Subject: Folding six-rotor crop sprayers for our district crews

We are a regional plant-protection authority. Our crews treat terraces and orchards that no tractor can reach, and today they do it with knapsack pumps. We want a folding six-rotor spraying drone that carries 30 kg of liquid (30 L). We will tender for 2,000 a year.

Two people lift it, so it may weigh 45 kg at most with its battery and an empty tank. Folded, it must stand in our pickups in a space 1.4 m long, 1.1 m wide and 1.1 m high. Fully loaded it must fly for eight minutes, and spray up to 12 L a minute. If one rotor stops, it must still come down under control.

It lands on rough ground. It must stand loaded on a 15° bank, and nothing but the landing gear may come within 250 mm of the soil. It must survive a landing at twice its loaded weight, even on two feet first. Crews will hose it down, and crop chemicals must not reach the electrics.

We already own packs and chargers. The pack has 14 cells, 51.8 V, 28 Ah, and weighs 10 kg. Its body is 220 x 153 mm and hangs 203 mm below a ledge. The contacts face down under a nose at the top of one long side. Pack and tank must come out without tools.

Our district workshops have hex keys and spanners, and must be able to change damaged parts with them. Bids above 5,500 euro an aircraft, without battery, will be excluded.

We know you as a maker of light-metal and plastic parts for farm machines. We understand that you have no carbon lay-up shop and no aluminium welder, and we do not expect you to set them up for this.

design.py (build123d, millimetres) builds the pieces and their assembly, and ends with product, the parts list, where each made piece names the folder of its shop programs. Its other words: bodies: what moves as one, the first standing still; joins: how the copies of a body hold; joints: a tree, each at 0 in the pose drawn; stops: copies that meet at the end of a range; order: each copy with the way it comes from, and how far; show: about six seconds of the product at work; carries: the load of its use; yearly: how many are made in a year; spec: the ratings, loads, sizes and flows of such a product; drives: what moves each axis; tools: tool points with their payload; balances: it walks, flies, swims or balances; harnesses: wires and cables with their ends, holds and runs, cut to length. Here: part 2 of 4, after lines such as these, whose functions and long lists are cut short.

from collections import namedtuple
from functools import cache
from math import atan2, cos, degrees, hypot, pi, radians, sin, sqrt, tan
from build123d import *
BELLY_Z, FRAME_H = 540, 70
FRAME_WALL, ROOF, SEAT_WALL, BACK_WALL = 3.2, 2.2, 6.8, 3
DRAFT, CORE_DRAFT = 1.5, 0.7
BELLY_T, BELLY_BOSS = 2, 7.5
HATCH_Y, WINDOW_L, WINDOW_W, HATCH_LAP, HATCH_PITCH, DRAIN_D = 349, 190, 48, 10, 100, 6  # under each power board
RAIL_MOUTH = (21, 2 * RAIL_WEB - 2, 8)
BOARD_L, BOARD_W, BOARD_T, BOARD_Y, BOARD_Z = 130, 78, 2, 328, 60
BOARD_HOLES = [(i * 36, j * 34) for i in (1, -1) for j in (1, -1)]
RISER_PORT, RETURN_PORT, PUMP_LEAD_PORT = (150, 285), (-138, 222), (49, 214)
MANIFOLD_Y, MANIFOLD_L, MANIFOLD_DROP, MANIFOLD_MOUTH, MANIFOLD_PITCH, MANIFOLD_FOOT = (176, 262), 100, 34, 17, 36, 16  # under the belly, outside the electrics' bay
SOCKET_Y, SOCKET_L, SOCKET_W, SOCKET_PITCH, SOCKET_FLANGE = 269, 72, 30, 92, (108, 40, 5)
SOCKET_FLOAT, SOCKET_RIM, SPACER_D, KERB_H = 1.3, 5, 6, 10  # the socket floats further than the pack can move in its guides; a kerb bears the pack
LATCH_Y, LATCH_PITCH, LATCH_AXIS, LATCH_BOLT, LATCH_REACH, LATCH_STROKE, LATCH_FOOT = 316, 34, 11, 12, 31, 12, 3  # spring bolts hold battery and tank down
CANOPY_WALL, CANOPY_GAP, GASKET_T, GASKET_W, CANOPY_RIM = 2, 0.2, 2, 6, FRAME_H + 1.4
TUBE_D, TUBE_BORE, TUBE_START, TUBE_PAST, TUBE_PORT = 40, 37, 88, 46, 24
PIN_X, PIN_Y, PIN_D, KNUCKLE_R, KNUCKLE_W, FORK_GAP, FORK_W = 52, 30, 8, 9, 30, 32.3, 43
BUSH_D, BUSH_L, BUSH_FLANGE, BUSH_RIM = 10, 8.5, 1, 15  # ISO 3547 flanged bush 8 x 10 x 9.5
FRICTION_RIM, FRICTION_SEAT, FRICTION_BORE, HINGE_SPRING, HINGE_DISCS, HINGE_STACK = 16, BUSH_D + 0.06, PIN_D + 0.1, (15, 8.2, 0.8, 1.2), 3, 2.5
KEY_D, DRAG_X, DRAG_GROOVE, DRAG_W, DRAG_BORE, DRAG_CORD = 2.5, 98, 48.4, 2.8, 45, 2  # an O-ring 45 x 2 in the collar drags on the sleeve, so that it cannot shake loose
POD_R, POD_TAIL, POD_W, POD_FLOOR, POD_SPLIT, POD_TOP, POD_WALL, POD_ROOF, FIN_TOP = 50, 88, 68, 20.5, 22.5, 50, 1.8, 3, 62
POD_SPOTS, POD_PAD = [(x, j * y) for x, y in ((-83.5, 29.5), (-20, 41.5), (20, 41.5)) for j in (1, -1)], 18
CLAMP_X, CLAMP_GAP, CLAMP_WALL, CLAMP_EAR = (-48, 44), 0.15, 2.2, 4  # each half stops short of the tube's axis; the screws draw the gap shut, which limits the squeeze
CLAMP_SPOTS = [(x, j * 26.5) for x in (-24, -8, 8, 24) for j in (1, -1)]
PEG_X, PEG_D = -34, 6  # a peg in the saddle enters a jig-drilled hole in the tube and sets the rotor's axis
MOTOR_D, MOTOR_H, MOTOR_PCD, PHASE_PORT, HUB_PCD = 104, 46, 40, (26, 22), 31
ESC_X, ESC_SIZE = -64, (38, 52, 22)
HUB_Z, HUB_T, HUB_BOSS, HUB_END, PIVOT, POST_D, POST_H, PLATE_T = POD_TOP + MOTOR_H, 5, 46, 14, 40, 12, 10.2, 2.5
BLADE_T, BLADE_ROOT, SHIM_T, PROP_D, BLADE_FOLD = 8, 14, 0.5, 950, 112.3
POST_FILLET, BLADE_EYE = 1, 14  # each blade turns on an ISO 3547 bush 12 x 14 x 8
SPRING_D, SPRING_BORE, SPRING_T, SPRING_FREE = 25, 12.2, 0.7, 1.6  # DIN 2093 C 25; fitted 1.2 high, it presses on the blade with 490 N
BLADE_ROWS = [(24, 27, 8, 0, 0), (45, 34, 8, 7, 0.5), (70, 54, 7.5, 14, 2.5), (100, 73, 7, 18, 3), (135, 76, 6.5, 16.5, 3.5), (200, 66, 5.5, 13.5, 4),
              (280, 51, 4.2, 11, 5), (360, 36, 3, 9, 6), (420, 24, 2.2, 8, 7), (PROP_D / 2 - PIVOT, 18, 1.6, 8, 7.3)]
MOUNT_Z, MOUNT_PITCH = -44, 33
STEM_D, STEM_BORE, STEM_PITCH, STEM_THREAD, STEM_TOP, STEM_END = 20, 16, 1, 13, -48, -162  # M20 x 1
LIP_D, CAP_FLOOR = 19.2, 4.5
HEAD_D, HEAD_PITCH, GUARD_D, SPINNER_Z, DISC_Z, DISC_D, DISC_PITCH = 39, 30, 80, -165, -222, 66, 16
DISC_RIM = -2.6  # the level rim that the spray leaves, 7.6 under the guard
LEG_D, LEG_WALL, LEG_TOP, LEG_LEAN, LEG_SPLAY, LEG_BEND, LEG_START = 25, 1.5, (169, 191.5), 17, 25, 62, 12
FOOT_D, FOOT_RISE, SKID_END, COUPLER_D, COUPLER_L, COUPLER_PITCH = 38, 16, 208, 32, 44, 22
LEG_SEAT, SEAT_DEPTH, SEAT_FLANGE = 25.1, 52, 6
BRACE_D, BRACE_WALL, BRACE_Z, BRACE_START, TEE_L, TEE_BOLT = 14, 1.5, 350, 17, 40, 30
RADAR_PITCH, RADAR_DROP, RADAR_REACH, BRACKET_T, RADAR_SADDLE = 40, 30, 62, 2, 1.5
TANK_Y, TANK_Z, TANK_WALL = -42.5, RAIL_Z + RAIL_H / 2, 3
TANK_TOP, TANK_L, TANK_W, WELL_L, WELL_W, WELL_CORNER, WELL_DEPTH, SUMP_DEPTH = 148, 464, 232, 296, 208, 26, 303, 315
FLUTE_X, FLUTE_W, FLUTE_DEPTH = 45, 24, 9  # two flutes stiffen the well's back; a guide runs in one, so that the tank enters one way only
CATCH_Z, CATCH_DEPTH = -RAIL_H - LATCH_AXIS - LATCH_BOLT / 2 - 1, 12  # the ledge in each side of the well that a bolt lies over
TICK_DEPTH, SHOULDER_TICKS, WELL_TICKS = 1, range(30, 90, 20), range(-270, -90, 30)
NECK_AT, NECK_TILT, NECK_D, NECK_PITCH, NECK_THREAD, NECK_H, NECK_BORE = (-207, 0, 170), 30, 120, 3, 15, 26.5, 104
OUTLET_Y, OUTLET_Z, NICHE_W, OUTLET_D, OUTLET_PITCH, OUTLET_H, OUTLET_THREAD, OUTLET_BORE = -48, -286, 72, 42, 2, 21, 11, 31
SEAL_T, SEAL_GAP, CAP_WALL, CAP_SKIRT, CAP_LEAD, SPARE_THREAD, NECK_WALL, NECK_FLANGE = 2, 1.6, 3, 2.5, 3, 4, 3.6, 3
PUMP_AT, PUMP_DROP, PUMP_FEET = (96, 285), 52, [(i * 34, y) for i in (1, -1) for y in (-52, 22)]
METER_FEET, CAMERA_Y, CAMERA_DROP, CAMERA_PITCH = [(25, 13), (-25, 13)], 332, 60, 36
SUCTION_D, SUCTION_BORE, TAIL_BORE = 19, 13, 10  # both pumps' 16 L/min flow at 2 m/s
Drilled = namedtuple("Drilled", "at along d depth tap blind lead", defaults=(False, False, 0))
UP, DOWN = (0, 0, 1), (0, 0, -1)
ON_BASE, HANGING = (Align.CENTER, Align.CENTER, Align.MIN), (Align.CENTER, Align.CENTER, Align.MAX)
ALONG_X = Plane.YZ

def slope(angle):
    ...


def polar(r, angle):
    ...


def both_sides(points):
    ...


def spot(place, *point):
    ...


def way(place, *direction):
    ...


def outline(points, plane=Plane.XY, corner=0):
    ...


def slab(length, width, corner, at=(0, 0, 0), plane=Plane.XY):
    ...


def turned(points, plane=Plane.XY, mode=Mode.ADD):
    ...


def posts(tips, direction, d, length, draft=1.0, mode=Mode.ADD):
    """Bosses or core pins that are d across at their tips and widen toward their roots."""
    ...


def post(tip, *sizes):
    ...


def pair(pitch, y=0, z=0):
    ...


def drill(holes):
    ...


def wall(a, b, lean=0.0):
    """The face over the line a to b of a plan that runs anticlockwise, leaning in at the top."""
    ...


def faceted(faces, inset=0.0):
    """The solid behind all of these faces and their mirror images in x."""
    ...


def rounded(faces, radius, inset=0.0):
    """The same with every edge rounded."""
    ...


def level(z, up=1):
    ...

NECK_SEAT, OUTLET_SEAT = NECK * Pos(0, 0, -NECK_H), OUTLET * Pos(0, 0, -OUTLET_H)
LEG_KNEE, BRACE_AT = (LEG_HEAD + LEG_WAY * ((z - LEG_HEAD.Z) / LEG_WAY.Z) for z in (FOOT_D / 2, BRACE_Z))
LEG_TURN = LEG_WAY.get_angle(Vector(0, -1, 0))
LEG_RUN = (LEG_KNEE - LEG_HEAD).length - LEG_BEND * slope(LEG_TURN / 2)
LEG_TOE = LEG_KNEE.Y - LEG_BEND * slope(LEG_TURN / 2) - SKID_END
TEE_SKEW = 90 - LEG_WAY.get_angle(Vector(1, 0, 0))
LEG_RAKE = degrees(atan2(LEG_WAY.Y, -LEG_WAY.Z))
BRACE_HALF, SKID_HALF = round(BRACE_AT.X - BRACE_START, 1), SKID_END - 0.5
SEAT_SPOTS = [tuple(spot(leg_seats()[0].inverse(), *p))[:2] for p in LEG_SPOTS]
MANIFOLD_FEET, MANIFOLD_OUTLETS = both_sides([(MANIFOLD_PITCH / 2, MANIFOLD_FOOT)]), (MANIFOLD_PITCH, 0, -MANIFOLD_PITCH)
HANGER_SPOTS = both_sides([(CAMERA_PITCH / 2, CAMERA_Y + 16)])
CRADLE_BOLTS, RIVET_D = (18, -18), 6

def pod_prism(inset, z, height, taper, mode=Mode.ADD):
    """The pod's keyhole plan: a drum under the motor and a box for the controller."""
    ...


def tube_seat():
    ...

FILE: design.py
MOTOR_SPOTS = [polar(MOTOR_PCD / 2, a) for a in range(45, 360, 90)]
HUB_SPOTS = [polar(HUB_PCD / 2, a) for a in range(45, 360, 90)]
SADDLE_HOLES = [Drilled((*p, CLAMP_GAP), UP, 3, 9, True, True) for p in CLAMP_SPOTS] + [Drilled((*p, POD_SPLIT), DOWN, 3.4, POD_SPLIT - POD_PAD) for p in POD_SPOTS]
HOUSING_HOLES = [Drilled((*p, POD_SPLIT), UP, 3, 8, True, True) for p in POD_SPOTS] + [Drilled((*p, POD_TOP), DOWN, 4.5, POD_ROOF + 0.5) for p in MOTOR_SPOTS]
CAP_HOLES = [Drilled((*p, -CLAMP_GAP), DOWN, 3.4, CLAMP_EAR + 0.5) for p in CLAMP_SPOTS] + [Drilled((x, 0, MOUNT_Z), UP, 3, 6, True) for x in (MOUNT_PITCH / 2, -MOUNT_PITCH / 2)]


@cache
def saddle_casting():
    length, middle, r = CLAMP_X[1] - CLAMP_X[0], sum(CLAMP_X) / 2, TUBE_D / 2 + CLAMP_WALL
    with BuildPart() as saddle:
        pod_prism(0, POD_SPLIT, POD_FLOOR - POD_SPLIT, 3)
        extrude(slab(length, 2 * r + 1.4, 2, (middle, 0, POD_FLOOR)), CLAMP_GAP - POD_FLOOR, taper=DRAFT)
        extrude([slab(7, 10, 3, (x, y - 1.2 * y / abs(y), POD_FLOOR)) for x, y in CLAMP_SPOTS], CLAMP_GAP - POD_FLOOR, taper=1)
        # ribs take the rotor's thrust from the housing's screws to the clamp
        extrude([slab(7.2, 26, 3.5, (x, y - 9.4 * y / abs(y), POD_FLOOR)) for x, y in POD_SPOTS[2:]], POD_PAD - POD_FLOOR, taper=3)
        posts([(*p, POD_PAD) for p in POD_SPOTS[:2]], UP, 7, POD_FLOOR - POD_PAD, 3)
        with BuildPart(mode=Mode.SUBTRACT):
            extrude(slab(length - 5, 2 * r - 3, 1.5, (middle, 0, POD_SPLIT)), 13 - POD_SPLIT, taper=3)
            turned([(0, -100), (r - 0.3, -100), (r - 0.3, 100), (0, 100)], ALONG_X, Mode.SUBTRACT)
        tube_seat()
        post((0, 0, 10), UP, TUBE_PORT, 15, 2, Mode.SUBTRACT)
        turned([(0, TUBE_BORE / 2 - 0.5), (PEG_D / 2 - 0.4, TUBE_BORE / 2 - 0.5), (PEG_D / 2 - 0.05, TUBE_BORE / 2), (PEG_D / 2 + 0.05, r - 1), (0, r - 1)], Plane((PEG_X, 0, 0)))
    return saddle.part


def make_pod_saddle():
    with BuildPart() as saddle:
        add(saddle_casting())
        drill(SADDLE_HOLES)
    return saddle.part


@cache
def housing_casting():
    with BuildPart() as housing:
        pod_prism(0, POD_SPLIT, POD_TOP - POD_SPLIT, 1)
        pod_prism(POD_WALL, POD_SPLIT, POD_TOP - POD_ROOF - POD_SPLIT, 2, Mode.SUBTRACT)
        posts([(*p, POD_SPLIT) for p in POD_SPOTS], UP, 6.4, POD_TOP - POD_SPLIT - 1)
        for y in range(-28, 29, 8):
            loft([slab(30, 2.6, 1, (17 - POD_TAIL, y, POD_TOP)), slab(29.2, 1.8, 0.6, (17 - POD_TAIL, y, FIN_TOP))], ruled=True)
        post((*PHASE_PORT, POD_TOP), DOWN, 15, POD_ROOF + 1, 3, Mode.SUBTRACT)
    return housing.part


def make_pod_housing():
    with BuildPart() as housing:
        add(housing_casting())
        drill(HOUSING_HOLES)
    return housing.part


def cap_ends():
    """The cap's length, with draft at both ends."""
    a, b = CLAMP_X
    return Solid.extrude(outline([(a, -CLAMP_GAP), (b, -CLAMP_GAP), (b - 1.5, -30), (a + 1.5, -30)], Plane.XZ.offset(30)), (0, 60, 0))


@cache
def cap_casting():
    r = TUBE_D / 2 + CLAMP_WALL
    with BuildPart() as cap:
        turned([(0, -100), (r, -100), (r, 100), (0, 100)], ALONG_X)
        add(cap_ends(), mode=Mode.INTERSECT)
        extrude(slab(62, 62, 4, (0, 0, -CLAMP_GAP)), -CLAMP_EAR, taper=3)
        loft([slab(76, 39, 8, (0, 0, -8)), slab(45, 36, 14, (0, 0, MOUNT_Z))], ruled=True)
        loft([slab(71, 34.6, 6, (0, 0, -8)), slab(44, 32, 11, (0, 0, MOUNT_Z + CAP_FLOOR))], ruled=True, mode=Mode.SUBTRACT)
        tube_seat()
        post((0, 0, MOUNT_Z), UP, LIP_D + 0.4, 6, 3, Mode.SUBTRACT)
    return cap.part


def make_clamp_cap():
    with BuildPart() as cap:
        add(cap_casting())
        drill(CAP_HOLES)
    return cap.part


@cache
def hub_plan():
    with BuildSketch() as plan:
        SlotCenterToCenter(2 * PIVOT, 2 * HUB_END)
        Circle(HUB_BOSS / 2)
        fillet([v for v in plan.vertices() if 1 < abs(v.X) < HUB_BOSS / 2 - 1], 12)
    return plan.face()


HUB_RECESS, HUB_PILOT = 39, 12
POST_HOLES = [Drilled((x, 0, HUB_T + POST_H), DOWN, 5, HUB_T + POST_H, True) for x in (PIVOT, -PIVOT)]


def make_prop_hub():
    """Its posts are the blades' pivots; the ring between them is their folding stop."""
    with BuildPart() as hub:
        extrude(hub_plan(), HUB_T)
        Cylinder(HUB_BOSS / 2, HUB_T + POST_H, align=ON_BASE)
        with Locations((PIVOT, 0), (-PIVOT, 0)):
            Cylinder(POST_D / 2 - 0.03, HUB_T + POST_H, align=ON_BASE)
        fillet([e for e in hub.edges().filter_by(GeomType.CIRCLE).filter_by_position(Axis.Z, HUB_T - 0.1, HUB_T + 0.1) if e.radius < POST_D / 2], POST_FILLET)
        drill([Drilled((0, 0, HUB_T), UP, HUB_RECESS, POST_H), Drilled((0, 0, 0), UP, HUB_PILOT, HUB_T), *POST_HOLES])
        drill([Drilled((*p, 0), UP, 3.4, HUB_T) for p in HUB_SPOTS])  # the motor's 4 x M3 on a 31 mm circle
    return hub.part


def make_prop_plate():
    with BuildPart() as plate:
        with BuildSketch():
            SlotCenterToCenter(2 * PIVOT, 2 * HUB_END)
        extrude(amount=PLATE_T)
        drill([Drilled((x, 0, 0), UP, 5.5, PLATE_T) for x in (PIVOT, -PIVOT)])
    return plate.part


def ring(outer, inner, thick):
    with BuildPart() as flat:
        turned([(inner / 2, 0), (outer / 2, 0), (outer / 2, thick), (inner / 2, thick)])
    return flat.part


def make_blade_washer():
    return ring(27, POST_D + 1.7 * POST_FILLET, SHIM_T)


def blade(hand):
    """Drawn along +x from its pivot; hand 1 leads toward +y."""
    sections = []
    for x, chord, thick, pitch, lift in BLADE_ROWS:
        camber, points = 0.04 * chord * min(pitch / 8, 1), []
        for k in range(17):
            u, v = polar(1, 180 + k * 22.5)
            points.append(Vector(0, u * chord / 2 - 0.12 * (chord - 2 * BLADE_ROOT), v * thick / 2 * (0.9 + 0.3 * u) + camber * (0.5 - u * u)).rotate(Axis.X, pitch))
        points = [Vector(x, hand * p.Y, p.Z + lift) for p in points]
        sections.append(Wire([Edge.make_spline(points[k:k + 9], parameters=list(range(9))) for k in (0, 8)]))
    with BuildPart() as foil:
        with BuildSketch():
            Circle(BLADE_ROOT)
            Rectangle(BLADE_ROWS[0][0] + 2, 2 * BLADE_ROOT, align=(Align.MIN, Align.CENTER))
            Circle(BLADE_EYE / 2, mode=Mode.SUBTRACT)
        extrude(amount=BLADE_T / 2, both=True)
        add(Solid.make_loft(sections))
    return foil.part


def make_blade_ccw():
    return blade(1)


def make_blade_cw():
    return blade(-1)


# ---------------------------------------------------------------- nozzle
def make_stem_socket():
    """Its lip pilots it in the clamp cap, and keeps hose and cable off the metal's edge."""
    depth, floor = MOUNT_Z - STEM_TOP + STEM_THREAD, STEM_TOP - MOUNT_Z
    with BuildPart() as socket:
        turned([(STEM_BORE / 2 - 0.1, CAP_FLOOR + 1), (LIP_D / 2 - 0.2, CAP_FLOOR + 1), (LIP_D / 2, 0), (21.6, 0), (22.4, -17), (24.2, -17.5), (24.4, -20), (20.4, -20), (19.6, floor),
                (12.9, floor), (12.6, -depth), (STEM_D / 2, -depth), (STEM_D / 2, floor), (STEM_BORE / 2 + 0.1, floor)])
        for x in (MOUNT_PITCH / 2, -MOUNT_PITCH / 2):
            post((x, 0, 0), DOWN, 3.4, 1 - floor, 1, Mode.SUBTRACT)
    return socket.part


def make_nozzle_stem():
    with BuildPart() as stem:
        add(ring(STEM_D, STEM_BORE, STEM_TOP - STEM_END))
        chamfer([e for e in stem.edges().filter_by(GeomType.CIRCLE) if e.radius > STEM_D / 2 - 0.1], 0.7)
    return stem.part


def make_atomiser_housing():
    """z = 0 where the stem's end seats."""
    r, guard, seat = HEAD_D / 2, GUARD_D / 2, SPINNER_Z - STEM_END
    with BuildPart() as housing:
        turned([(STEM_BORE / 2, 0), (STEM_D / 2, 0), (STEM_D / 2, STEM_THREAD), (12.2, STEM_THREAD), (12.5, 0), (r - 1, 0), (r, -1), (r + 0.5, -36), (r + 3, -41), (guard - 6, -45),
                (guard - 0.5, -49), (guard, -55), (guard - 2, -55), (guard - 2.4, -50), (guard - 6.8, -47), (r + 1.6, -42.8), (r - 1.5, -36.5), (r - 2, seat), (STEM_BORE / 2 + 0.1, seat)])
        for angle in range(30, 360, 60):
            plane = Plane.XY.rotated((0, 0, angle))
            loft([slab(7.5, 2, 0.4, (14.5, 0, 0), plane), slab(1.8, 1.5, 0.4, (11.8, 0, STEM_THREAD - 1), plane)], ruled=True)
        for x in (HEAD_PITCH / 2, -HEAD_PITCH / 2):
            post((x, 0, 0), DOWN, 2.8, -seat, 1, Mode.SUBTRACT)
    return housing.part


def make_atomiser_disc():
    """Liquid falls between the two posts into the well, runs out along the vanes and leaves level, under the guard."""
    r = DISC_D / 2
    with BuildPart() as disc:
        vane = outline([(13, -0.5), (r - 2, -0.75), (r - 2, 0.75), (13, 0.5)], Plane.XY.offset(-7))
        extrude([Rot(0, 0, angle) * vane for angle in range(10, 360, 20)], 9, taper=1)
        turned([(0, -6), (14, -6), (24, DISC_RIM - 1), (r, DISC_RIM - 1), (r, DISC_RIM + 1.5), (0, DISC_RIM + 1.5)], mode=Mode.INTERSECT)
        turned([(0, -7), (14.3, -7), (24.3, DISC_RIM - 2), (r, DISC_RIM - 1.8), (r, DISC_RIM), (24, DISC_RIM), (14, -5), (0, -5)])
        for x in (DISC_PITCH / 2, -DISC_PITCH / 2):
            post((x, 0, 0), DOWN, 6, 6)
            post((x, 0, -7), UP, 2.7, 7, 0.6, Mode.SUBTRACT)
    return disc.part


# ---------------------------------------------------------------- landing gear
def leg_path(start, toe):
    """The leg's centre line: down along -z, then round toward +x."""
    centre = Vector(LEG_BEND, 0, -LEG_RUN)
    on_arc = lambda a: centre + Vector(-LEG_BEND, 0, 0).rotate(Axis.Y, -a)
    onward = Vector(DOWN).rotate(Axis.Y, -LEG_TURN)
    return Wire([Edge.make_line((0, 0, -start), on_arc(0)), Edge.make_three_point_arc(on_arc(0), on_arc(LEG_TURN / 2), on_arc(LEG_TURN)),
                 Edge.make_line(on_arc(LEG_TURN), on_arc(LEG_TURN) + onward * toe)])


def bent_tube(outer, inner, start, toe):
    with BuildPart() as tube:
        with BuildSketch(Plane.XY.offset(-start)):
            Circle(outer / 2)
            Circle(inner / 2, mode=Mode.SUBTRACT)
        sweep(path=leg_path(start, toe))
    return tube.part


def cross_hole(at, d, across, tap=False):
    return Drilled(Vector(at) + Vector(0, across / 2, 0), (0, -1, 0), d, across, tap)


LEG_HOLE = cross_hole(leg_path(0, LEG_TOE - COUPLER_PITCH / 2) @ 1, 4.5, LEG_D + 2)


def make_leg():
    with BuildPart() as leg:
        add(bent_tube(LEG_D, LEG_D - 2 * LEG_WALL, LEG_START, LEG_TOE))
        drill([LEG_HOLE])
    return leg.part


def make_foot_sleeve():
    return bent_tube(FOOT_D, LEG_D - 0.6, LEG_RUN - FOOT_RISE, LEG_TOE - COUPLER_L / 2 - 1)


SKID_HOLES = [cross_hole((0, 0, end * (SKID_END - COUPLER_PITCH / 2)), 4.5, LEG_D) for end in (1, -1)]
COUPLER_HOLES = [cross_hole((0, 0, end * COUPLER_PITCH / 2), 4.5, COUPLER_D) for end in (1, -1)]
LEVEL = Vector(0, 1, 0).rotate(Axis.Z, LEG_RAKE)  # the radars' holes lie level, though the clamps' bolts are square to the leaning leg
BRACE_HOLES = [hole for end in (1, -1) for hole in (cross_hole((0, 0, end * (BRACE_AT.X - TEE_BOLT)), 3.4, BRACE_D),
                                                    Drilled(LEVEL * BRACE_D / 2 + Vector(0, 0, end * RADAR_PITCH / 2), -LEVEL, 3.4, BRACE_D))]


def straight_tube(outer, inner, half, holes):
    with BuildPart() as tube:
        turned([(inner / 2, -half), (outer / 2, -half), (outer / 2, half), (inner / 2, half)])
        drill(holes)
    return tube.part


def make_skid():
    return straight_tube(LEG_D, LEG_D - 2 * LEG_WALL, SKID_HALF, SKID_HOLES)


def make_brace():
    return straight_tube(BRACE_D, BRACE_D - 2 * BRACE_WALL, BRACE_HALF, BRACE_HOLES)


@cache
def coupler_moulding():
    half, r, bore = COUPLER_L / 2, COUPLER_D / 2, LEG_SEAT / 2
    with BuildPart() as coupler:
        turned([(bore, 0), (r, 0), (r - 0.25, half - 2), (r - 1.2, half), (bore + 0.22, half)])
        mirror(about=Plane.XY)
    return coupler.part


def make_skid_coupler():
    with BuildPart() as coupler:
        add(coupler_moulding())
        drill(COUPLER_HOLES)
    return coupler.part


SEAT_TILT = Rot(0, LEG_LEAN, 0)  # the belly plate as the socket sees it: the leg runs down -z
SEAT_EAR, SEAT_EAR_W, SEAT_SLIT = 19.5, 12, 2
SEAT_HOLES = [Drilled(spot(SEAT_TILT, *p), way(SEAT_TILT, *DOWN), 5.5, SEAT_FLANGE + 0.5) for p in SEAT_SPOTS] + [cross_hole((-SEAT_EAR, 0, 8 - SEAT_DEPTH), 4.5, SEAT_EAR_W + 1)]


@cache
def leg_socket_casting():
    """A slit sleeve on a three-cornered flange, with a web along its long arm; a screw across the slit grips the leg."""
    margins = [((-7, 7), (-7, -5)), ((-5, -7), (5, -7)), ((7, -6), (7, 7))]
    lobes = [spot(SEAT_TILT, x + i, y + j) for (x, y), corners in zip(SEAT_SPOTS, margins) for i, j in corners]
    toe = spot(SEAT_TILT, *(0.85 * c for c in SEAT_SPOTS[2]), 0.5 - SEAT_FLANGE)
    arm, reach = Plane.XY.rotated((0, 0, degrees(atan2(toe.Y, toe.X)))), hypot(toe.X, toe.Y)
    with BuildPart() as socket:
        extrude(outline([(p.X, p.Y) for p in lobes], Plane.XY.offset(14), 4), -50, taper=0.7)
        split(bisect_by=Plane(SEAT_TILT).offset(-SEAT_FLANGE))
        with BuildPart():
            extrude(slab(reach, 4.4, 1.2, (reach / 2, 0, 0), arm), -SEAT_DEPTH, taper=1)
            split(bisect_by=Plane(toe, z_dir=Vector(UP) - arm.x_dir * slope(8)))
        post((0, 0, -SEAT_DEPTH), UP, LEG_SEAT + 6, SEAT_DEPTH + 10, 0.7)
        extrude(slab(14, SEAT_EAR_W + 1.2, 2, (2 - SEAT_EAR, 0, 10)), -SEAT_DEPTH - 10, taper=0.65)
        split(bisect_by=Plane(SEAT_TILT), keep=Keep.BOTTOM)
        r = LEG_SEAT / 2
        turned([(0, 12), (r - 2.2, 12), (r - 1.8, -LEG_START - 0.5), (r - 0.9, -LEG_START - 0.5), (r - 0.3, -SEAT_DEPTH), (0, -SEAT_DEPTH)], mode=Mode.SUBTRACT)
        extrude(outline([(-SEAT_SLIT / 2, 12), (SEAT_SLIT / 2, 12), (SEAT_SLIT / 2 + 0.7, -SEAT_DEPTH), (-SEAT_SLIT / 2 - 0.7, -SEAT_DEPTH)], Plane.YZ), -40, mode=Mode.SUBTRACT)
    return socket.part


def make_leg_socket():
    with BuildPart() as socket:
        add(leg_socket_casting())
        drill([Drilled((0, 0, -SEAT_DEPTH), UP, LEG_SEAT, SEAT_DEPTH - LEG_START), *SEAT_HOLES])
    return socket.part


def make_opposite_leg_socket():
    with BuildPart() as socket:
        add(make_leg_socket())
        mirror(about=Plane.XZ, mode=Mode.REPLACE)
    return socket.part


TEE_AXIS = Plane((0, 0, 0), z_dir=Vector(1, 0, 0).rotate(Axis.Y, -TEE_SKEW))  # along the brace; the leg runs along z
TEE_D, TEE_EAR, TEE_EAR_W, TEE_HALF = 19, 19.5, 9, 12
TEE_HOLES = [cross_hole((-TEE_EAR, 0, 0), 3.4, TEE_EAR_W + 1), cross_hole(TEE_AXIS.z_dir * TEE_BOLT, 3.4, TEE_D)]
BRACE_SEAT = Drilled(TEE_AXIS.z_dir * TEE_L, -TEE_AXIS.z_dir, BRACE_D + 0.1, TEE_L - 9)


def tee_core():
    """The lead for the brace's seat, which a slide leaves along x."""
    mouth = TEE_AXIS.z_dir * TEE_L
    return Solid.make_loft([Wire.make_circle(5, Plane((15, 0, mouth.Z - 1.4), z_dir=(1, 0, 0))), Wire.make_circle(6.7, Plane((mouth.X + 2, 0, mouth.Z), z_dir=(1, 0, 0)))], True)


@cache
def tee_moulding():
    with BuildPart() as tee:
        turned([(0, 0), (15.6, 0), (15.3, TEE_HALF), (0, TEE_HALF)])
        extrude(slab(12, TEE_EAR_W, 2, (1 - TEE_EAR, 0, 0)), 6, taper=0.6)
        mirror(about=Plane.XY)
        turned([(0, 0), (TEE_D / 2, 0), (TEE_D / 2, TEE_L), (0, TEE_L)], TEE_AXIS)
        add(tee_core(), mode=Mode.SUBTRACT)
        for side in (1, -1):
            post((0, 0, 0), (0, 0, side), LEG_D + 0.04, TEE_HALF + 1, 0.6, Mode.SUBTRACT)
            extrude(outline([(-0.7, 0), (0.7, 0), (0.9, side * 13), (-0.9, side * 13)], Plane.YZ), -30, mode=Mode.SUBTRACT)
    return tee.part


def make_brace_clamp():
    with BuildPart() as tee:
        add(tee_moulding())
        drill([BRACE_SEAT])
        drill(TEE_HOLES)
    return tee.part


def angle_bracket(width, foot, leg, holes):
    """The foot lies on z = 0 and runs to +y; the leg stands up along y = 0."""
    t = BRACKET_T
    with BuildPart() as bracket:
        with BuildSketch(Plane.YZ) as section:
            add(outline([(0, 0), (foot, 0), (foot, t), (t, t), (t, leg), (0, leg)]))
            fillet(section.vertices().sort_by_distance((0, 0))[0], 2 * t)
            fillet(section.vertices().sort_by_distance((t, t))[0], t)
        extrude(amount=width / 2, both=True)
        fillet(bracket.edges().filter_by(Axis.Z).group_by(Axis.Y)[-1] + bracket.edges().filter_by(Axis.Y).group_by(Axis.Z)[-1], 4)
        drill(holes)
    return bracket.part


ALTIMETER_Y = 36
RADAR_BRACKET = (60, RADAR_REACH, RADAR_DROP + 9, [Drilled((x, 0, RADAR_DROP), (0, 1, 0), 3.4, BRACKET_T) for x in (RADAR_PITCH / 2, -RADAR_PITCH / 2)]
                 + [Drilled((x, ALTIMETER_Y, 0), UP, 3.4, BRACKET_T) for x in (RADAR_PITCH / 2, -RADAR_PITCH / 2)])
CAMERA_BRACKET = (54, 26, CAMERA_DROP + 9, [Drilled((x, 0, CAMERA_DROP), (0, 1, 0), 3.4, BRACKET_T) for x, _ in HANGER_SPOTS]
                  + [Drilled((0, 0, 30), (0, 1, 0), 30, BRACKET_T)] + [Drilled((x, y - CAMERA_Y, 0), UP, 4.5, BRACKET_T) for x, y in HANGER_SPOTS])


def make_radar_bracket():
    return angle_bracket(*RADAR_BRACKET)


def make_camera_bracket():
    return angle_bracket(*CAMERA_BRACKET)


# ---------------------------------------------------------------- tank
@cache
def tank_skin(inset):
    """The tank's outside, or with inset its inside: a wide shoulder on a deep well."""
    x, y = TANK_L / 2, TANK_W / 2
    shoulder = faceted([level(TANK_TOP), level(0, -1), wall((x, -y), (x, y)), wall((0, -y), (x, -y)), wall((x, y), (0, y)),
                        wall((x - 36, -y), (x, 30 - y)), wall((x, y - 30), (x - 36, y)),
                        Plane((0, -y, TANK_TOP - 20), z_dir=(0, -2, 3)), Plane((0, y, TANK_TOP - 20), z_dir=(0, 2, 3)),
                        Plane((x, 0, TANK_TOP - 28), z_dir=(slope(NECK_TILT), 0, 1)), Plane((x, 0, 14), z_dir=(1, 0, -2))], inset)
    # a scoop in the front bevel, and a finger grip under each end
    scoop = rounded([Plane((0, -y, TANK_TOP - 42), z_dir=(0, 1, -1)), Plane((82, -y, TANK_TOP - 42), z_dir=(2, 1, -1)), level(200), wall((0, -200), (1, -200))], 8, -inset)
    grip = Solid.extrude_taper(slab(104 + 2 * inset, 100 + 2 * inset, 24 + inset, (0, x + 22, -10)), (0, 0, 37 + inset), 12)
    grip = grip.fillet(5 + inset, grip.edges().group_by(Axis.Z)[-1])
    # the outlet lies in a niche at the foot of the front wall, so that nothing hangs under the tank or catches as it lifts out
    niche = rounded([Plane((0, OUTLET_Y, 0), z_dir=(0, 1, 0)), Plane((NICHE_W / 2, OUTLET_Y, 0), z_dir=(8, 1, 0)), Plane((0, OUTLET_Y, OUTLET_Z + 30), z_dir=(0, 4, 3)),
                     level(-400, -1), wall((0, -200), (1, -200))], 8, -inset)
    hollows = [scoop, niche, Rot(0, 0, 90) * grip, Rot(0, 0, -90) * grip]
    back, side = WELL_W / 2, WELL_L / 2
    flute = [(-FLUTE_W / 2, back - FLUTE_DEPTH), (FLUTE_W / 2, back - FLUTE_DEPTH), (FLUTE_W, back + 12), (-FLUTE_W, back + 12)]
    catch = [(side + 12, CATCH_Z), (side + 12, CATCH_Z + 34), (side - CATCH_DEPTH, CATCH_Z + 12), (side - CATCH_DEPTH, CATCH_Z)]
    flute, catch = (Face(outline(points, corner=3).outer_wire().offset_2d(inset)) if inset else outline(points, corner=3) for points in (flute, catch))
    with BuildPart() as tank:
        well = lambda z: slab(WELL_L - 2 * inset, WELL_W - 2 * inset, WELL_CORNER - inset, (0, 0, z))
        loft([well(20), well(inset - WELL_DEPTH), slab(120, 80, 20, (0, 0, inset - SUMP_DEPTH))], ruled=True)
        fillet(tank.edges().filter_by_position(Axis.Z, inset - WELL_DEPTH - 0.1, inset - WELL_DEPTH + 0.1), 14 - inset)
        extrude([Pos(at) * flute for at in pair(2 * FLUTE_X)], SUMP_DEPTH + 10, both=True, mode=Mode.SUBTRACT)
        fillet([edge for edge in tank.edges(Select.NEW) if edge.center().Z < 0], 5 - inset)
        extrude([Rot(90, turn, 0) * catch for turn in (0, 180)], WELL_W, both=True, mode=Mode.SUBTRACT)
        fillet(tank.edges(Select.NEW), 5 - inset)
        add(shoulder.fillet(9 - inset, shoulder.edges()))
        add(hollows, mode=Mode.SUBTRACT)
        fillet([e for e in tank.edges(Select.NEW) if abs(e.center().X) > WELL_L / 2 or e.center().Z < -100], 5 - inset)
        fillet([e for e in tank.edges().filter_by_position(Axis.Z, inset - 0.1, inset + 0.1) if abs(e.center().X) < WELL_L / 2 + 0.5 - inset and abs(e.center().Y) < WELL_W / 2 + 0.5 - inset], 1 + 0.7 * inset)
        for place, d, depth in ((NECK_SEAT, NECK_D + 4, 62), (Pos(90, 0, TANK_TOP + 10), 46, 20)):
            with BuildPart(Plane(place).offset(-inset)) as neck:
                Cylinder(d / 2 - inset, depth, align=HANGING)
                fillet(neck.edges().sort_by(Axis(place.position, way(place, *UP)))[-1], 4 - inset)
            fillet(tank.edges(Select.NEW), 1 + inset)
        # level ticks on the corner by the filler, and down the well; the melt heaps up behind them
        corner = wall((-x, 30 - y), (36 - x, -y)).z_dir
        marks = [((f * 36 - x, 30 * (1 - f) - y, z), corner) for f in (0.3, 0.7) for z in SHOULDER_TICKS]
        marks += [((WELL_CORNER + 8 - side, -back, z), Vector(0, -1, 0)) for z in WELL_TICKS]
        ticks = [slab(12 + inset, 5 + inset, 2.2, (0, 0, 0.2 - inset), Plane(at, out.cross(Vector(UP)), out)) for at, out in marks]
        extrude(ticks, -TICK_DEPTH - 0.2 - inset / 10, taper=45, mode=Mode.SUBTRACT)
    return tank.part


TANK_MOUTHS = [Drilled(p.position, way(p, *DOWN), d, TANK_WALL + 1) for p, d in ((NECK_SEAT, NECK_BORE), (OUTLET_SEAT, OUTLET_BORE))]


def make_tank():
    with BuildPart() as tank:
        add(tank_skin(0))
        add(tank_skin(TANK_WALL), mode=Mode.SUBTRACT)
        drill(TANK_MOUTHS)
    return tank.part


def neck_nose(d, pitch):
    """From the rim down: a plain nose that enters the cap's pocket, then the thread's lead-in."""
    r = d / 2 - 0.65 * pitch
    return [(r, 0), (r, -1.35 * pitch), (d / 2, -2 * pitch)]


def tank_neck(d, pitch, high, hole):
    """A threaded neck, spin-welded into a mouth of the tank; z = 0 on its rim."""
    r, spigot, flange, end = d / 2, hole / 2 - 0.1, NECK_FLANGE - high, -high - TANK_WALL
    with BuildPart() as neck:
        turned([(r - NECK_WALL, 0), *neck_nose(d, pitch), (r, flange), (r + 1, flange), (r + 1, -high), (spigot, -high), (spigot, end),
                (spigot - 2.93, end), (spigot - 2.86, flange), (r - NECK_WALL - 0.3, flange)])
    return neck.part


def make_filler_neck():
    return tank_neck(NECK_D, NECK_PITCH, NECK_H, NECK_BORE)


def make_outlet_neck():
    return tank_neck(OUTLET_D, OUTLET_PITCH, OUTLET_H, OUTLET_BORE)


def minor_radius(d, pitch):
    return d / 2 - 0.52 * pitch


def screw_cap(d, pitch, thread, ribs):
    """z = 0 on the neck's rim; the seal lies in a plain pocket between rim and crown."""
    r, top, depth, pocket, run_out = d / 2 + CAP_SKIRT, SEAL_GAP + CAP_WALL, thread + CAP_LEAD, minor_radius(d, pitch), SEAL_GAP - 1.5 * pitch
    turned([(0, SEAL_GAP), (pocket, SEAL_GAP), (pocket + 0.12, run_out), (d / 2, run_out), (d / 2, -thread), (d / 2 + 0.8, -thread), (d / 2 + 0.9, -depth),
            (r + 0.4, -depth), (r, top - 1.5), (r - 1.5, top), (0, top)])
    for k in range(ribs):
        post((*polar(r - 0.4, 360 * (k + 0.5) / ribs), top - 2), DOWN, 3, depth + top - 2)


VENT_D, VENT_X = 6, 30


def make_filler_cap():
    with BuildPart() as cap:
        screw_cap(NECK_D, NECK_PITCH, NECK_THREAD, 24)
        top = SEAL_GAP + CAP_WALL
        turned([(44, top), (44.4, top + 2), (46.2, top + 2), (46.6, top)])
        loft([slab(20, 109, 6, (0, 0, top)), slab(13, 100, 5, (0, 0, top + 15))], ruled=True)
        loft([slab(15, 104, 4, (0, 0, SEAL_GAP)), slab(8, 96, 2.5, (0, 0, top + 12))], ruled=True, mode=Mode.SUBTRACT)
        post((VENT_X, 0, top), DOWN, VENT_D, CAP_WALL, 2, Mode.SUBTRACT)  # for the vent valve
    return cap.part


ELBOW_THREAD, ELBOW_PITCH, ELBOW_BOSS = 20, 1.5, 9
ELBOW_CORD, ELBOW_RECESS, ELBOW_SINK = 1.5, 23.8, 1.15  # an O-ring 20 x 1.5 in a recess under the valve's shoulder seals its thread
ELBOW_SEAT = ELBOW_BOSS - ELBOW_SINK


def make_outlet_cap():
    with BuildPart() as cap:
        screw_cap(OUTLET_D, OUTLET_PITCH, OUTLET_THREAD, 8)
        post((0, 0, ELBOW_BOSS), DOWN, ELBOW_THREAD + 8, 5)
        post((0, 0, ELBOW_SEAT), UP, ELBOW_RECESS, ELBOW_SINK, 2, Mode.SUBTRACT)
        drill([Drilled((0, 0, ELBOW_BOSS), DOWN, ELBOW_THREAD, ELBOW_BOSS)])
    return cap.part


FILLER_SEAL, OUTLET_SEAL = (NECK_D - 2.2, NECK_BORE + 2, SEAL_T), (OUTLET_D - 2.5, OUTLET_BORE - 5, SEAL_T)


def make_filler_seal():
    return ring(*FILLER_SEAL)


def make_outlet_seal():
    return ring(*OUTLET_SEAL)


def make_friction_bush():
    """Its flange fills the fork's end play and rubs on the cheek."""
    r, bore, flange = FRICTION_SEAT / 2, FRICTION_BORE / 2, (FORK_GAP - KNUCKLE_W) / 2
    with BuildPart() as bush:
        turned([(bore, flange), (FRICTION_RIM / 2, flange), (FRICTION_RIM / 2, 0), (r, 0), (r, 0.4 - BUSH_L), (r - 0.4, -BUSH_L), (bore, -BUSH_L)])
    return bush.part


def make_power_board():
    with BuildPart() as board:
        extrude(slab(BOARD_L, BOARD_W, 3), BOARD_T)
        drill([Drilled((*p, 0), UP, 3.2, BOARD_T) for p in BOARD_HOLES])
    return board.part


# ---------------------------------------------------------------- bought units
def block(length, width, corner, z0, z1, at=(0, 0), mode=Mode.ADD):
    extrude(slab(length, width, corner, (*at, z0)), z1 - z0, mode=mode)


def barrel(at, direction, d, length, mode=Mode.ADD):
    post(at, direction, d, length, 0, mode)


def make_hinge_bush():
    r, bore = BUSH_D / 2 + 0.02, PIN_D / 2 + 0.01
    with BuildPart() as bush:
        turned([(bore, BUSH_FLANGE), (BUSH_RIM / 2, BUSH_FLANGE), (BUSH_RIM / 2, 0), (r, 0), (r, 0.6 - BUSH_L), (r - 0.2, -BUSH_L), (bore, -BUSH_L)])
    return bush.part


def o_ring(bore, cord):
    with BuildPart() as seal:
        Torus((bore + cord) / 2, cord / 2)
    return seal.part


def make_collar_ring():
    return o_ring(DRAG_BORE, DRAG_CORD)


def make_valve_ring():
    return o_ring(ELBOW_THREAD, ELBOW_CORD)

def disc_spring(d, bore, thick, free):
    """Drawn at its free height."""
    with BuildPart() as spring:
        turned([(d / 2, 0), (d / 2, thick), (bore / 2, free), (bore / 2, free - thick)])
    return spring.part


def make_blade_spring():
    return disc_spring(SPRING_D, SPRING_BORE, SPRING_T, SPRING_FREE)


def make_hinge_spring():
    return disc_spring(*HINGE_SPRING)


def make_blade_bush():
    with BuildPart() as bush:
        add(ring(BLADE_EYE + 0.04, POST_D, BLADE_T))
        chamfer(bush.edges().filter_by(GeomType.CIRCLE), 0.3)
    return bush.part


def make_drain_valve():
    """A duckbill: water runs out of the bay, and spray stays outside."""
    r = DRAIN_D / 2
    with BuildPart() as valve:
        turned([(0, -6), (r - 1.2, -1), (r - 1.2, BELLY_T + 0.6), (r + 0.7, BELLY_T + 0.3), (r + 0.7, BELLY_T), (r, BELLY_T), (r, 0), (r + 2, 0), (r + 2, -1), (r, -1), (0.8, -8), (0, -8)])
    return valve.part


def make_vent_valve():
    """Its duckbill lets air in as the tank drains, and its umbrella lets pressure out."""
    r = VENT_D / 2 + 0.15
    with BuildPart() as valve:
        turned([(0, -7), (1.5, -3), (1.5, 1.5), (r, 1.5), (r + 3, 0.5), (r + 3, 0), (r, 0), (r, -CAP_WALL), (r + 0.7, -CAP_WALL), (0.8, -9), (0, -9)])
    return valve.part


STATOR_TAPS = [Drilled((*p, 0), UP, 4, 8, True) for p in MOTOR_SPOTS]
ROTOR_TAPS = [Drilled((*p, MOTOR_H), DOWN, 3, 7, True) for p in HUB_SPOTS]
MOTOR_BEARINGS = (4, 31)  # two 6901


def make_motor_stator():
    """96 x 20 stator with 36 slots."""
    low, high = MOTOR_BEARINGS
    with BuildPart() as stator:
        turned([(12, 0), (47, 0), (49, 2), (49, 8), (45, 8), (44, 4), (25, 4), (24, 8), (15, 8), (15, 22), (33, 22), (33, 14), (48, 14), (48, 34), (33, 34), (33, 26), (15, 26),
                (15, high + 6), (12, high + 6), (12, high), (10.5, high), (10.5, low + 6), (12, low + 6)])
        with Locations((0, 0, 24)), PolarLocations(43.5, 36, 5):
            Box(11, 2.5, 22, mode=Mode.SUBTRACT)
        drill(STATOR_TAPS)
    return stator.part


def make_motor_rotor():
    r, (low, high) = MOTOR_D / 2, MOTOR_BEARINGS
    with BuildPart() as rotor:
        turned([(0, 1.5), (7.5, 1.5), (7.5, low - 0.1), (5.97, low - 0.1), (5.97, high + 6.1), (7.5, high + 6.1), (7.5, 39), (20, 39), (24, 43), (44, 42), (50, 37), (50, 34), (48.5, 34),
                (48.5, 14), (50, 14), (50, 9.5), (r, 9.5), (r, 33), (r - 0.6, 33.5), (r, 34), (r, 39), (r - 6, 44.5), (24, MOTOR_H), (HUB_PILOT / 2 - 0.03, MOTOR_H),
                (HUB_PILOT / 2 - 0.03, MOTOR_H + 2.5), (HUB_PILOT / 2 - 0.5, MOTOR_H + 3), (0, MOTOR_H + 3)])
        drill(ROTOR_TAPS)
    return rotor.part


def make_motor_bearing():
    return ring(24, 12, 6)


def case(length, width, high):
    with BuildPart() as unit:
        block(length, width, 3, 0, high)
        chamfer(unit.edges().group_by(Axis.Z)[-1], 1)
    return unit.part


def make_speed_controller():
    return case(*ESC_SIZE)


def make_arm_lamp():
    with BuildPart() as lamp:
        turned([(0, -12), (TUBE_BORE / 2 - 0.6, -12), (TUBE_BORE / 2 - 0.05, -11), (TUBE_BORE / 2 - 0.05, 0), (20.2, 0), (20.2, 5), (22, 6), (22, 12), (20, 13), (19, 26), (0, 26)], ALONG_X)
        fillet(lamp.edges().sort_by(Axis.X)[-1], 7)
    return lamp.part


SPINNER_TAPS = [Drilled(p, DOWN, 2.5, 6, True) for p in pair(HEAD_PITCH)]
DISC_TAPS = [Drilled(p, UP, 2.5, 6, True) for p in pair(DISC_PITCH, 0, DISC_Z - SPINNER_Z)]


def make_atomiser_stator():
    """The liquid runs down a fixed tube through the hollow shaft."""
    end = DISC_Z - SPINNER_Z - 1
    with BuildPart() as stator:
        turned([(2, 0), (17.3, 0), (17.3, -6), (6, -6), (6, -11), (12, -11), (12, -27), (6, -27), (6, -31.9), (3, -31.9), (3, end + 0.9), (4, end + 0.9), (4, end), (2, end)])
        drill(SPINNER_TAPS)
    return stator.part


def make_atomiser_rotor():
    end = DISC_Z - SPINNER_Z
    with BuildPart() as rotor:
        turned([(3.04, -32), (12.4, -32), (12.4, -7), (15, -7), (15, -35), (6, -37), (6, end + 8), (11, end + 6), (11, end), (3.04, end)])
        drill(DISC_TAPS)
    return rotor.part


BATTERY_Y, BATTERY_SIZE, BATTERY_DROP, BATTERY_HEAD, BATTERY_NOSE = 166, (220, 153), 203, 52, 292
SOCKET_TOP, SOCKET_DROP, TERMINAL_DROP, LUG_T = KERB_H - 0.5, 18, 23, 2
BLADES, CONTACT, DATA_TONGUE = both_sides([(8, 0), (14, 0), (20, 0)]), (2.5, 18, 18), (4, 14, 12)  # three blades, 135 mm2, a pole
GUIDE_PINS, GUIDE_PIN_D, GUIDE_PIN_H = 58, 8, 28  # the tapered pins centre the socket before a blade enters
TERMINAL_TAPS = [Drilled((*p, -TERMINAL_DROP), UP, 5, 10, True) for p in both_sides([(26, 8.5), (26, -8.5)])]


def make_battery():
    """z = 0 where its ledge lies on the divider; its nose lies on the frame's kerb, just clear of the socket's top."""
    (length, width), nose, seat = BATTERY_SIZE, SOCKET_Y - BATTERY_Y, BELLY_Z + FRAME_H + KERB_H - TANK_Z
    with BuildPart() as pack:
        block(length, width, 12, -BATTERY_DROP, 0)
        chamfer(pack.edges().group_by(Axis.Z)[0], 4)
        block(length, width + 11, 12, 0, BATTERY_HEAD, (0, -5.5))
        block(88, 64, 6, seat, BATTERY_HEAD, (0, BATTERY_NOSE - BATTERY_Y - 32))
        chamfer(pack.edges().group_by(Axis.Z)[-1], 3)
        grip = [(-66, 0), (-52, 32), (52, 32), (66, 0), (52, 0), (44, 21), (-44, 21), (-52, 0)]
        extrude(outline([(x, z + BATTERY_HEAD) for x, z in grip], Plane.XZ), 11, both=True)
        with Locations(*pair(length, 0, -135)):
            Box(8, 60, 100, mode=Mode.SUBTRACT)
        for spots, size in ((BLADES, CONTACT), ([(0, 0)], DATA_TONGUE)):
            with Locations((0, nose, seat)), Locations(*spots):
                Box(*(v + 0.5 for v in size), align=ON_BASE, mode=Mode.SUBTRACT)
        drill([Drilled(p, UP, GUIDE_PIN_D + 0.2, GUIDE_PIN_H + 1, lead=1) for p in pair(GUIDE_PINS, nose, seat)])
        with Locations((0, BATTERY_NOSE - BATTERY_Y, seat + LATCH_AXIS)):
            Box(LATCH_BOLT + 4, 18, LATCH_BOLT + 0.6, mode=Mode.SUBTRACT)
    return pack.part


def make_battery_socket():
    """Blades, a data tongue and two guide pins above; four screw terminals and a barrier below."""
    r = GUIDE_PIN_D / 2
    with BuildPart() as socket:
        block(SOCKET_L, SOCKET_W, 3, -SOCKET_DROP, SOCKET_TOP)
        block(*SOCKET_FLANGE, CANOPY_RIM - FRAME_H, SOCKET_RIM)
        block(SOCKET_L - 6, 2, 0.5, -TERMINAL_DROP - 5, -SOCKET_DROP)
        posts([h.at for h in TERMINAL_TAPS], UP, 11, TERMINAL_DROP - SOCKET_DROP, 0)
        for spots, size in (([(0, 0)], DATA_TONGUE), (BLADES, CONTACT)):
            with Locations((0, 0, SOCKET_TOP)), Locations(*spots):
                Box(*size, align=ON_BASE)
            chamfer(socket.edges().group_by(Axis.Z)[-1], 0.8)
        for at in pair(GUIDE_PINS, 0, SOCKET_TOP):
            turned([(0, 0), (r, 0), (r, GUIDE_PIN_H - 7), (1, GUIDE_PIN_H), (0, GUIDE_PIN_H)], Plane(at))
        drill([*TERMINAL_TAPS, *(Drilled(p, UP, SPACER_D + 2 * SOCKET_FLOAT, SOCKET_RIM) for p in pair(SOCKET_PITCH))])
    return socket.part


def make_socket_spacer():
    with BuildPart() as spacer:
        turned([(2.1, 0), (SPACER_D / 2, 0), (SPACER_D / 2, SOCKET_RIM), (6.5, SOCKET_RIM), (6.5, SOCKET_RIM + 1), (2.1, SOCKET_RIM + 1)])
    return spacer.part


LATCH_BACK, LATCH_FRONT, BOLT_HEEL = -12, 18, 8


def make_latch_case():
    """z = 0 on its foot; the bolt shoots toward +x."""
    with BuildPart() as latch:
        block(LATCH_FRONT - LATCH_BACK, 20, 2, 0, LATCH_AXIS + 9, ((LATCH_FRONT + LATCH_BACK) / 2, 0))
        block(14, LATCH_PITCH + 12, 4, 0, LATCH_FOOT)
        with Locations((BOLT_HEEL - LATCH_STROKE, 0, LATCH_AXIS)):
            Box(LATCH_REACH, LATCH_BOLT + 0.2, LATCH_BOLT + 0.2, align=(Align.MIN, Align.CENTER, Align.CENTER), mode=Mode.SUBTRACT)
        Box(2 * LATCH_FRONT, LATCH_PITCH - 12, 1, mode=Mode.SUBTRACT)  # it stands on its two ears
        drill([Drilled((LATCH_BACK, 0, LATCH_AXIS), (1, 0, 0), 5.2, 10), *(Drilled((0, y, 0), UP, 4.5, LATCH_FOOT) for y, _, _ in pair(LATCH_PITCH))])
    return latch.part


def make_latch_bolt():
    """What drops in pushes its bevel aside; its knob draws it back."""
    half = LATCH_BOLT / 2
    with BuildPart() as bolt:
        extrude(outline([(BOLT_HEEL, -half), (LATCH_REACH, -half), (LATCH_REACH, 1 - half), (LATCH_REACH - 9.5, half), (BOLT_HEEL, half)], Plane.XZ), half, both=True)
        knob = [(0, -16), (7, -16), (8, -15), (8, -11), (5, -8), (5, 0), (2.5, 0)]
        turned([*((r, LATCH_BACK + x) for r, x in knob), (2.5, BOLT_HEEL), (0, BOLT_HEEL)], ALONG_X)
    return bolt.part


def make_rivet_nut():
    r = RIVET_D / 2
    with BuildPart() as nut:
        turned([(2, 0), (r + 0.5, 0), (r, -0.5), (r, -8), (2, -8)])
    return nut.part


PUMP_AXIS, PUMP_PORT, METER_PORT = Plane((0, 0, -PUMP_DROP), z_dir=(0, 1, 0)), 41, 24
PUMP_FOOT, UNIT_FOOT = 9, 5
PUMP_ROOM = [(0, -82), (24, -82), (24, -48), (5, -48), (5, -34), (14, -34), (14, -20), (0, -20)]


def make_pump():
    with BuildPart() as pump:
        block(80, 86, 6, -PUMP_FOOT, 0, (0, -15))
        block(40, 62, 4, -34, -6, (0, -19))
        turned([(0, -85), (25, -85), (27, -83), (27, -40), (31, -36), (31, -16), (34, -16), (34, 14), (28, 22), (13, 25), (11, 34), (0, 34)], PUMP_AXIS)
        posts([PUMP_AXIS.from_local_coords((*polar(33, a), -15)) for a in range(0, 360, 60)], (0, 1, 0), 9, 32, 0)
        barrel((-PUMP_PORT, 0, -PUMP_DROP), (1, 0, 0), 20, 2 * PUMP_PORT)
        turned(PUMP_ROOM, PUMP_AXIS, Mode.SUBTRACT)
        drill([*(Drilled((*p, 0), DOWN, 4.5, PUMP_FOOT) for p in PUMP_FEET), Drilled((-PUMP_PORT, 0, -PUMP_DROP), (1, 0, 0), 8, 2 * PUMP_PORT)])
    return pump.part


def make_pump_rotor():
    """Bell, shaft and the eccentric that works the diaphragms."""
    with BuildPart() as rotor:
        turned([(0, -81.9), (23, -81.9), (23, -48.1), (4.96, -48.1), (4.96, -22), (0, -22)], PUMP_AXIS)
        barrel((2, -32, -PUMP_DROP), (0, 1, 0), 20, 10)
    return rotor.part


def elbow(spigot, grip, rise, reach, d):
    """Its spigot points to -z, its push-in mouth to +x."""
    with BuildPart() as fitting:
        turned([(0, -grip), (spigot / 2, -grip), (spigot / 2, 0), (d / 2 + 1, 0), (d / 2 + 1, rise + d / 2 - 1), (d / 2 - 1, rise + d / 2 + 1), (0, rise + d / 2 + 1)])
        barrel((0, 0, rise), (1, 0, 0), d, reach)
        drill([Drilled((0, 0, -grip), UP, d * 0.42, grip + rise + d / 4)])
        drill([Drilled((0, 0, rise), (1, 0, 0), d * 0.38, reach)])
    return fitting.part


PUMP_ELBOW = (8, 8, RISER_PORT[0] - PUMP_AT[0] - PUMP_PORT, 18, 14)
VALVE_GRIP, VALVE_RISE, VALVE_REACH, VALVE_D, VALVE_H, VALVE_PLUG = 7, 14, 30, 26, 27, 19


def make_pump_elbow():
    return elbow(*PUMP_ELBOW)


def make_tank_elbow():
    """An angle valve: its spigot points to -z, its hose's mouth to +x. It is shut before the hose is pulled and the tank lifted out."""
    r, bore = VALVE_D / 2, SUCTION_BORE / 2
    with BuildPart() as valve:
        turned([(0, -VALVE_GRIP), (ELBOW_THREAD / 2, -VALVE_GRIP), (ELBOW_THREAD / 2, 0), (r, 0), (r, VALVE_H), (0, VALVE_H)])
        barrel((0, 0, VALVE_RISE), (1, 0, 0), SUCTION_D + 5, VALVE_REACH)
        turned([(0, -VALVE_GRIP), (bore, -VALVE_GRIP), (bore, 2), (VALVE_PLUG / 2, 2), (VALVE_PLUG / 2, VALVE_H - 2), (4, VALVE_H - 2), (4, VALVE_H), (0, VALVE_H)], mode=Mode.SUBTRACT)
        drill([Drilled((0, 0, VALVE_RISE), (1, 0, 0), d, depth) for d, depth in ((SUCTION_BORE, r), (TAIL_BORE, VALVE_REACH))])
    return valve.part


def make_valve_plug():
    r = VALVE_PLUG / 2 - 0.03
    with BuildPart() as plug:
        turned([(0, 2.05), (r, 2.05), (r, VALVE_H - 2.05), (3.97, VALVE_H - 2.05), (3.97, VALVE_H + 1), (0, VALVE_H + 1)])
        block(40, 10, 4, VALVE_H + 0.2, VALVE_H + 5, (-4, 0))
        drill([Drilled((0, 0, 0), UP, SUCTION_BORE, VALVE_RISE + 8)])
        drill([Drilled((0, 0, VALVE_RISE), (1, 0, 0), SUCTION_BORE - 0.2, VALVE_PLUG)])
    return plug.part


STRAINER_L, BASKET_L = 90, 70


def make_strainer():
    """The cap's seal presses its collar on the neck's ledge. Its three long windows look down into the sump; their mesh is left off."""
    r, top = OUTLET_BORE / 2 - 3, OUTLET_H - NECK_FLANGE
    with BuildPart() as strainer:
        turned([(r - 2, 1.5), (r + 0.5, 1.5), (r + 0.8, top), (r + 2, top), (r + 2, 0), (r, 0), (r, -5), (r - 1, -STRAINER_L), (0, -STRAINER_L), (0, 1 - STRAINER_L), (r - 2, 1 - STRAINER_L)])
        for turn, wide in ((-72, 8), (0, SUCTION_BORE), (72, 8)):
            extrude(Rot(0, 0, turn) * slab(wide, STRAINER_L - 14, 3, (0, -STRAINER_L / 2 - 2, 0), Plane.XZ), r + 1, mode=Mode.SUBTRACT)
    return strainer.part


def make_filler_basket():
    """It lies on the filler neck's ledge and strains all that is poured in; the mesh in its windows is left off."""
    r = NECK_BORE / 2 - 3.5
    with BuildPart() as basket:
        turned([(r - 1, 1.5), (r + 6, 1.5), (r + 6, 0), (r, 0), (r - 6, -BASKET_L), (0, -BASKET_L), (0, 1 - BASKET_L), (r - 7, 1 - BASKET_L)])
        extrude([Rot(0, 0, turn) * slab(34, BASKET_L - 14, 4, (0, -BASKET_L / 2 - 3, 30), Plane.XZ) for turn in range(0, 360, 60)], 25, mode=Mode.SUBTRACT)
    return basket.part


METER_INLET, METER_REACH = Plane((0, 0, -PUMP_DROP), z_dir=(0, -1, -slope(30))), 36


def make_flow_meter():
    with BuildPart() as meter:
        block(40, 36, 8, -PUMP_DROP - 13, 0)
        block(59, 12, 4, -UNIT_FOOT, 0, (0, METER_FEET[0][1]))
        barrel((-METER_PORT, 0, -PUMP_DROP), (1, 0, 0), 19, 2 * METER_PORT)
        barrel(METER_INLET.origin, METER_INLET.z_dir, SUCTION_D + 5, METER_REACH)
        drill([*(Drilled((*p, 0), DOWN, 4.5, UNIT_FOOT) for p in METER_FEET), Drilled((-METER_PORT, 0, -PUMP_DROP), (1, 0, 0), 8, 2 * METER_PORT)])
        drill([Drilled(METER_INLET.offset(-6).origin, METER_INLET.z_dir, TAIL_BORE, METER_REACH + 6)])
    return meter.part


def make_manifold():
    """z = 0 on its feet; its inlet points to -x, its three outlets up at their grommets."""
    with BuildPart() as manifold:
        barrel((-MANIFOLD_L / 2, 0, -MANIFOLD_DROP), (1, 0, 0), 17, MANIFOLD_L)
        posts([(x, 0, -MANIFOLD_MOUTH) for x in MANIFOLD_OUTLETS], DOWN, 14, MANIFOLD_DROP - MANIFOLD_MOUTH, 0)
        for x, y in MANIFOLD_FEET:
            block(10, 8, 2, -MANIFOLD_DROP, 0, (x, 0))
            block(10, y + 10, 2, -UNIT_FOOT, 0, (x, y / 2 + 1))
        drill([*(Drilled((*p, 0), DOWN, 4.5, UNIT_FOOT) for p in MANIFOLD_FEET), Drilled((-MANIFOLD_L / 2, 0, -MANIFOLD_DROP), (1, 0, 0), 7, MANIFOLD_L - 5)])
        drill([Drilled((x, 0, -MANIFOLD_DROP), UP, 5, MANIFOLD_DROP - MANIFOLD_MOUTH) for x in MANIFOLD_OUTLETS])
    return manifold.part


def make_radar_saddle():
    with BuildPart() as saddle:
        add(ring(12, 3.4, RADAR_SADDLE + 2.5))
        barrel((-10, 0, RADAR_SADDLE + BRACE_D / 2), (1, 0, 0), BRACE_D, 20, Mode.SUBTRACT)
    return saddle.part


RADAR_TAPS = [Drilled(p, (0, -1, 0), 3, 10, True) for p in pair(RADAR_PITCH, 0, RADAR_DROP)]
ALTIMETER_TAPS = [Drilled(p, DOWN, 3, 7, True) for p in pair(RADAR_PITCH, ALTIMETER_Y)]
CAMERA_TAPS = [Drilled(p, (0, 1, 0), 3, 7, True) for p in pair(CAMERA_PITCH)]


def make_obstacle_radar():
    with BuildPart() as radar:
        extrude(slab(78, 64, 5, (0, RADAR_DROP - 24, 0), Plane.XZ), 10)
        extrude(slab(76, 62, 5, (0, RADAR_DROP - 24, 10), Plane.XZ), 20, taper=3)
        fillet(radar.edges().group_by(Axis.Y)[0], 2)
        drill(RADAR_TAPS)
    return radar.part


def make_height_radar():
    with BuildPart() as radar:
        block(66, 70, 8, -16, 0, (0, ALTIMETER_Y + 6))
        chamfer(radar.edges().group_by(Axis.Z)[0], 3)
        drill(ALTIMETER_TAPS)
    return radar.part


def make_nose_camera():
    with BuildPart() as camera:
        extrude(slab(98, 30, 12, plane=Plane.XZ), -20)
        posts([(x, 27, 0) for x in (-34, 0, 34)], (0, -1, 0), 24, 8, 8)
        drill([*CAMERA_TAPS, *(Drilled((x, 27, 0), (0, -1, 0), 18, 3) for x in (-34, 0, 34))])
    return camera.part


def make_camera_lens():
    with BuildPart() as lens:
        turned([(0, 0), (9, 0), (9, 2.5), (6, 4), (0, 4.6)])
    return lens.part


AERIAL_STUD = 9


def aerial(d, foot, high):
    r = d / 2
    with BuildPart() as stub:
        turned([(0, -AERIAL_STUD), (3, -AERIAL_STUD), (3, 0), (r, 0), (r, foot), (r - 2, foot + 4), (r - 2.5, high), (0, high)])
        fillet(stub.edges().sort_by(Axis.Z)[-1], 2.5)
    return stub.part


def make_aerial():
    return aerial(24, 16, 66)


def make_long_aerial():
    return aerial(24, 52, 104)


def make_radio_aerial():
    return aerial(13, 10, 56)


MODULES = {"Flight controller": ((0, 280), (46, 72, 16)), "Power module": ((78, 270), (32, 44, 14)), "Radio receiver": ((-78, 270), (32, 44, 13)),
           "Satellite receiver": ((0, 200), (40, 50, 22))}  # on the deck
HUB_AT, HUB_SIZE = (0, 218), (64, 40, 13)  # under the front roof


def grommet(sheet, hole, bore):
    """Pushed in from below until its tapered lip springs out over the sheet."""
    r, eye = hole / 2, bore / 2
    with BuildPart() as rubber:
        turned([(eye, -1), (eye + 1, -2), (r + 2.5, -2), (r + 2.5, 0), (r, 0), (r, sheet), (r + 0.8, sheet), (r - 0.2, sheet + 2), (eye + 1, sheet + 2), (eye, sheet + 1)])
    return rubber.part


def make_rail_grommet():
    """It lines the mouth where cables and hose pass from a frame into a rail; z = 0 on the rail's end."""
    grown, grip = lambda by: (RAIL_MOUTH[0] + 2 * by, RAIL_MOUTH[1] + 2 * by, RAIL_MOUTH[2] + by), SEAT_WALL + 0.6
    with BuildPart() as rubber:
        block(*grown(0), 0, grip)
        block(*grown(2), grip, grip + 1.5)
        block(*grown(-1.2), 0, grip + 1.5, mode=Mode.SUBTRACT)
    return rubber.part


CLIP_BORE, CLIP_WALL, CLIP_W, CLIP_REACH = 11, 1.2, 9, 11
CLIP_EYE = (0, -CLIP_REACH, -CLIP_BORE / 2 - CLIP_WALL)


def make_cable_clip():
    r = CLIP_BORE / 2
    with BuildPart() as clip:
        block(CLIP_W, CLIP_REACH + 4, 1, -2 * CLIP_WALL, 0, (0, 2.5 - CLIP_REACH / 2))
        for size, mode in ((r + CLIP_WALL, Mode.ADD), (r, Mode.SUBTRACT)):
            barrel((-CLIP_W / 2, *CLIP_EYE[1:]), (1, 0, 0), 2 * size, CLIP_W, mode)
        drill([Drilled((0, 0, 0), DOWN, 3.4, 3)])
    return clip.part
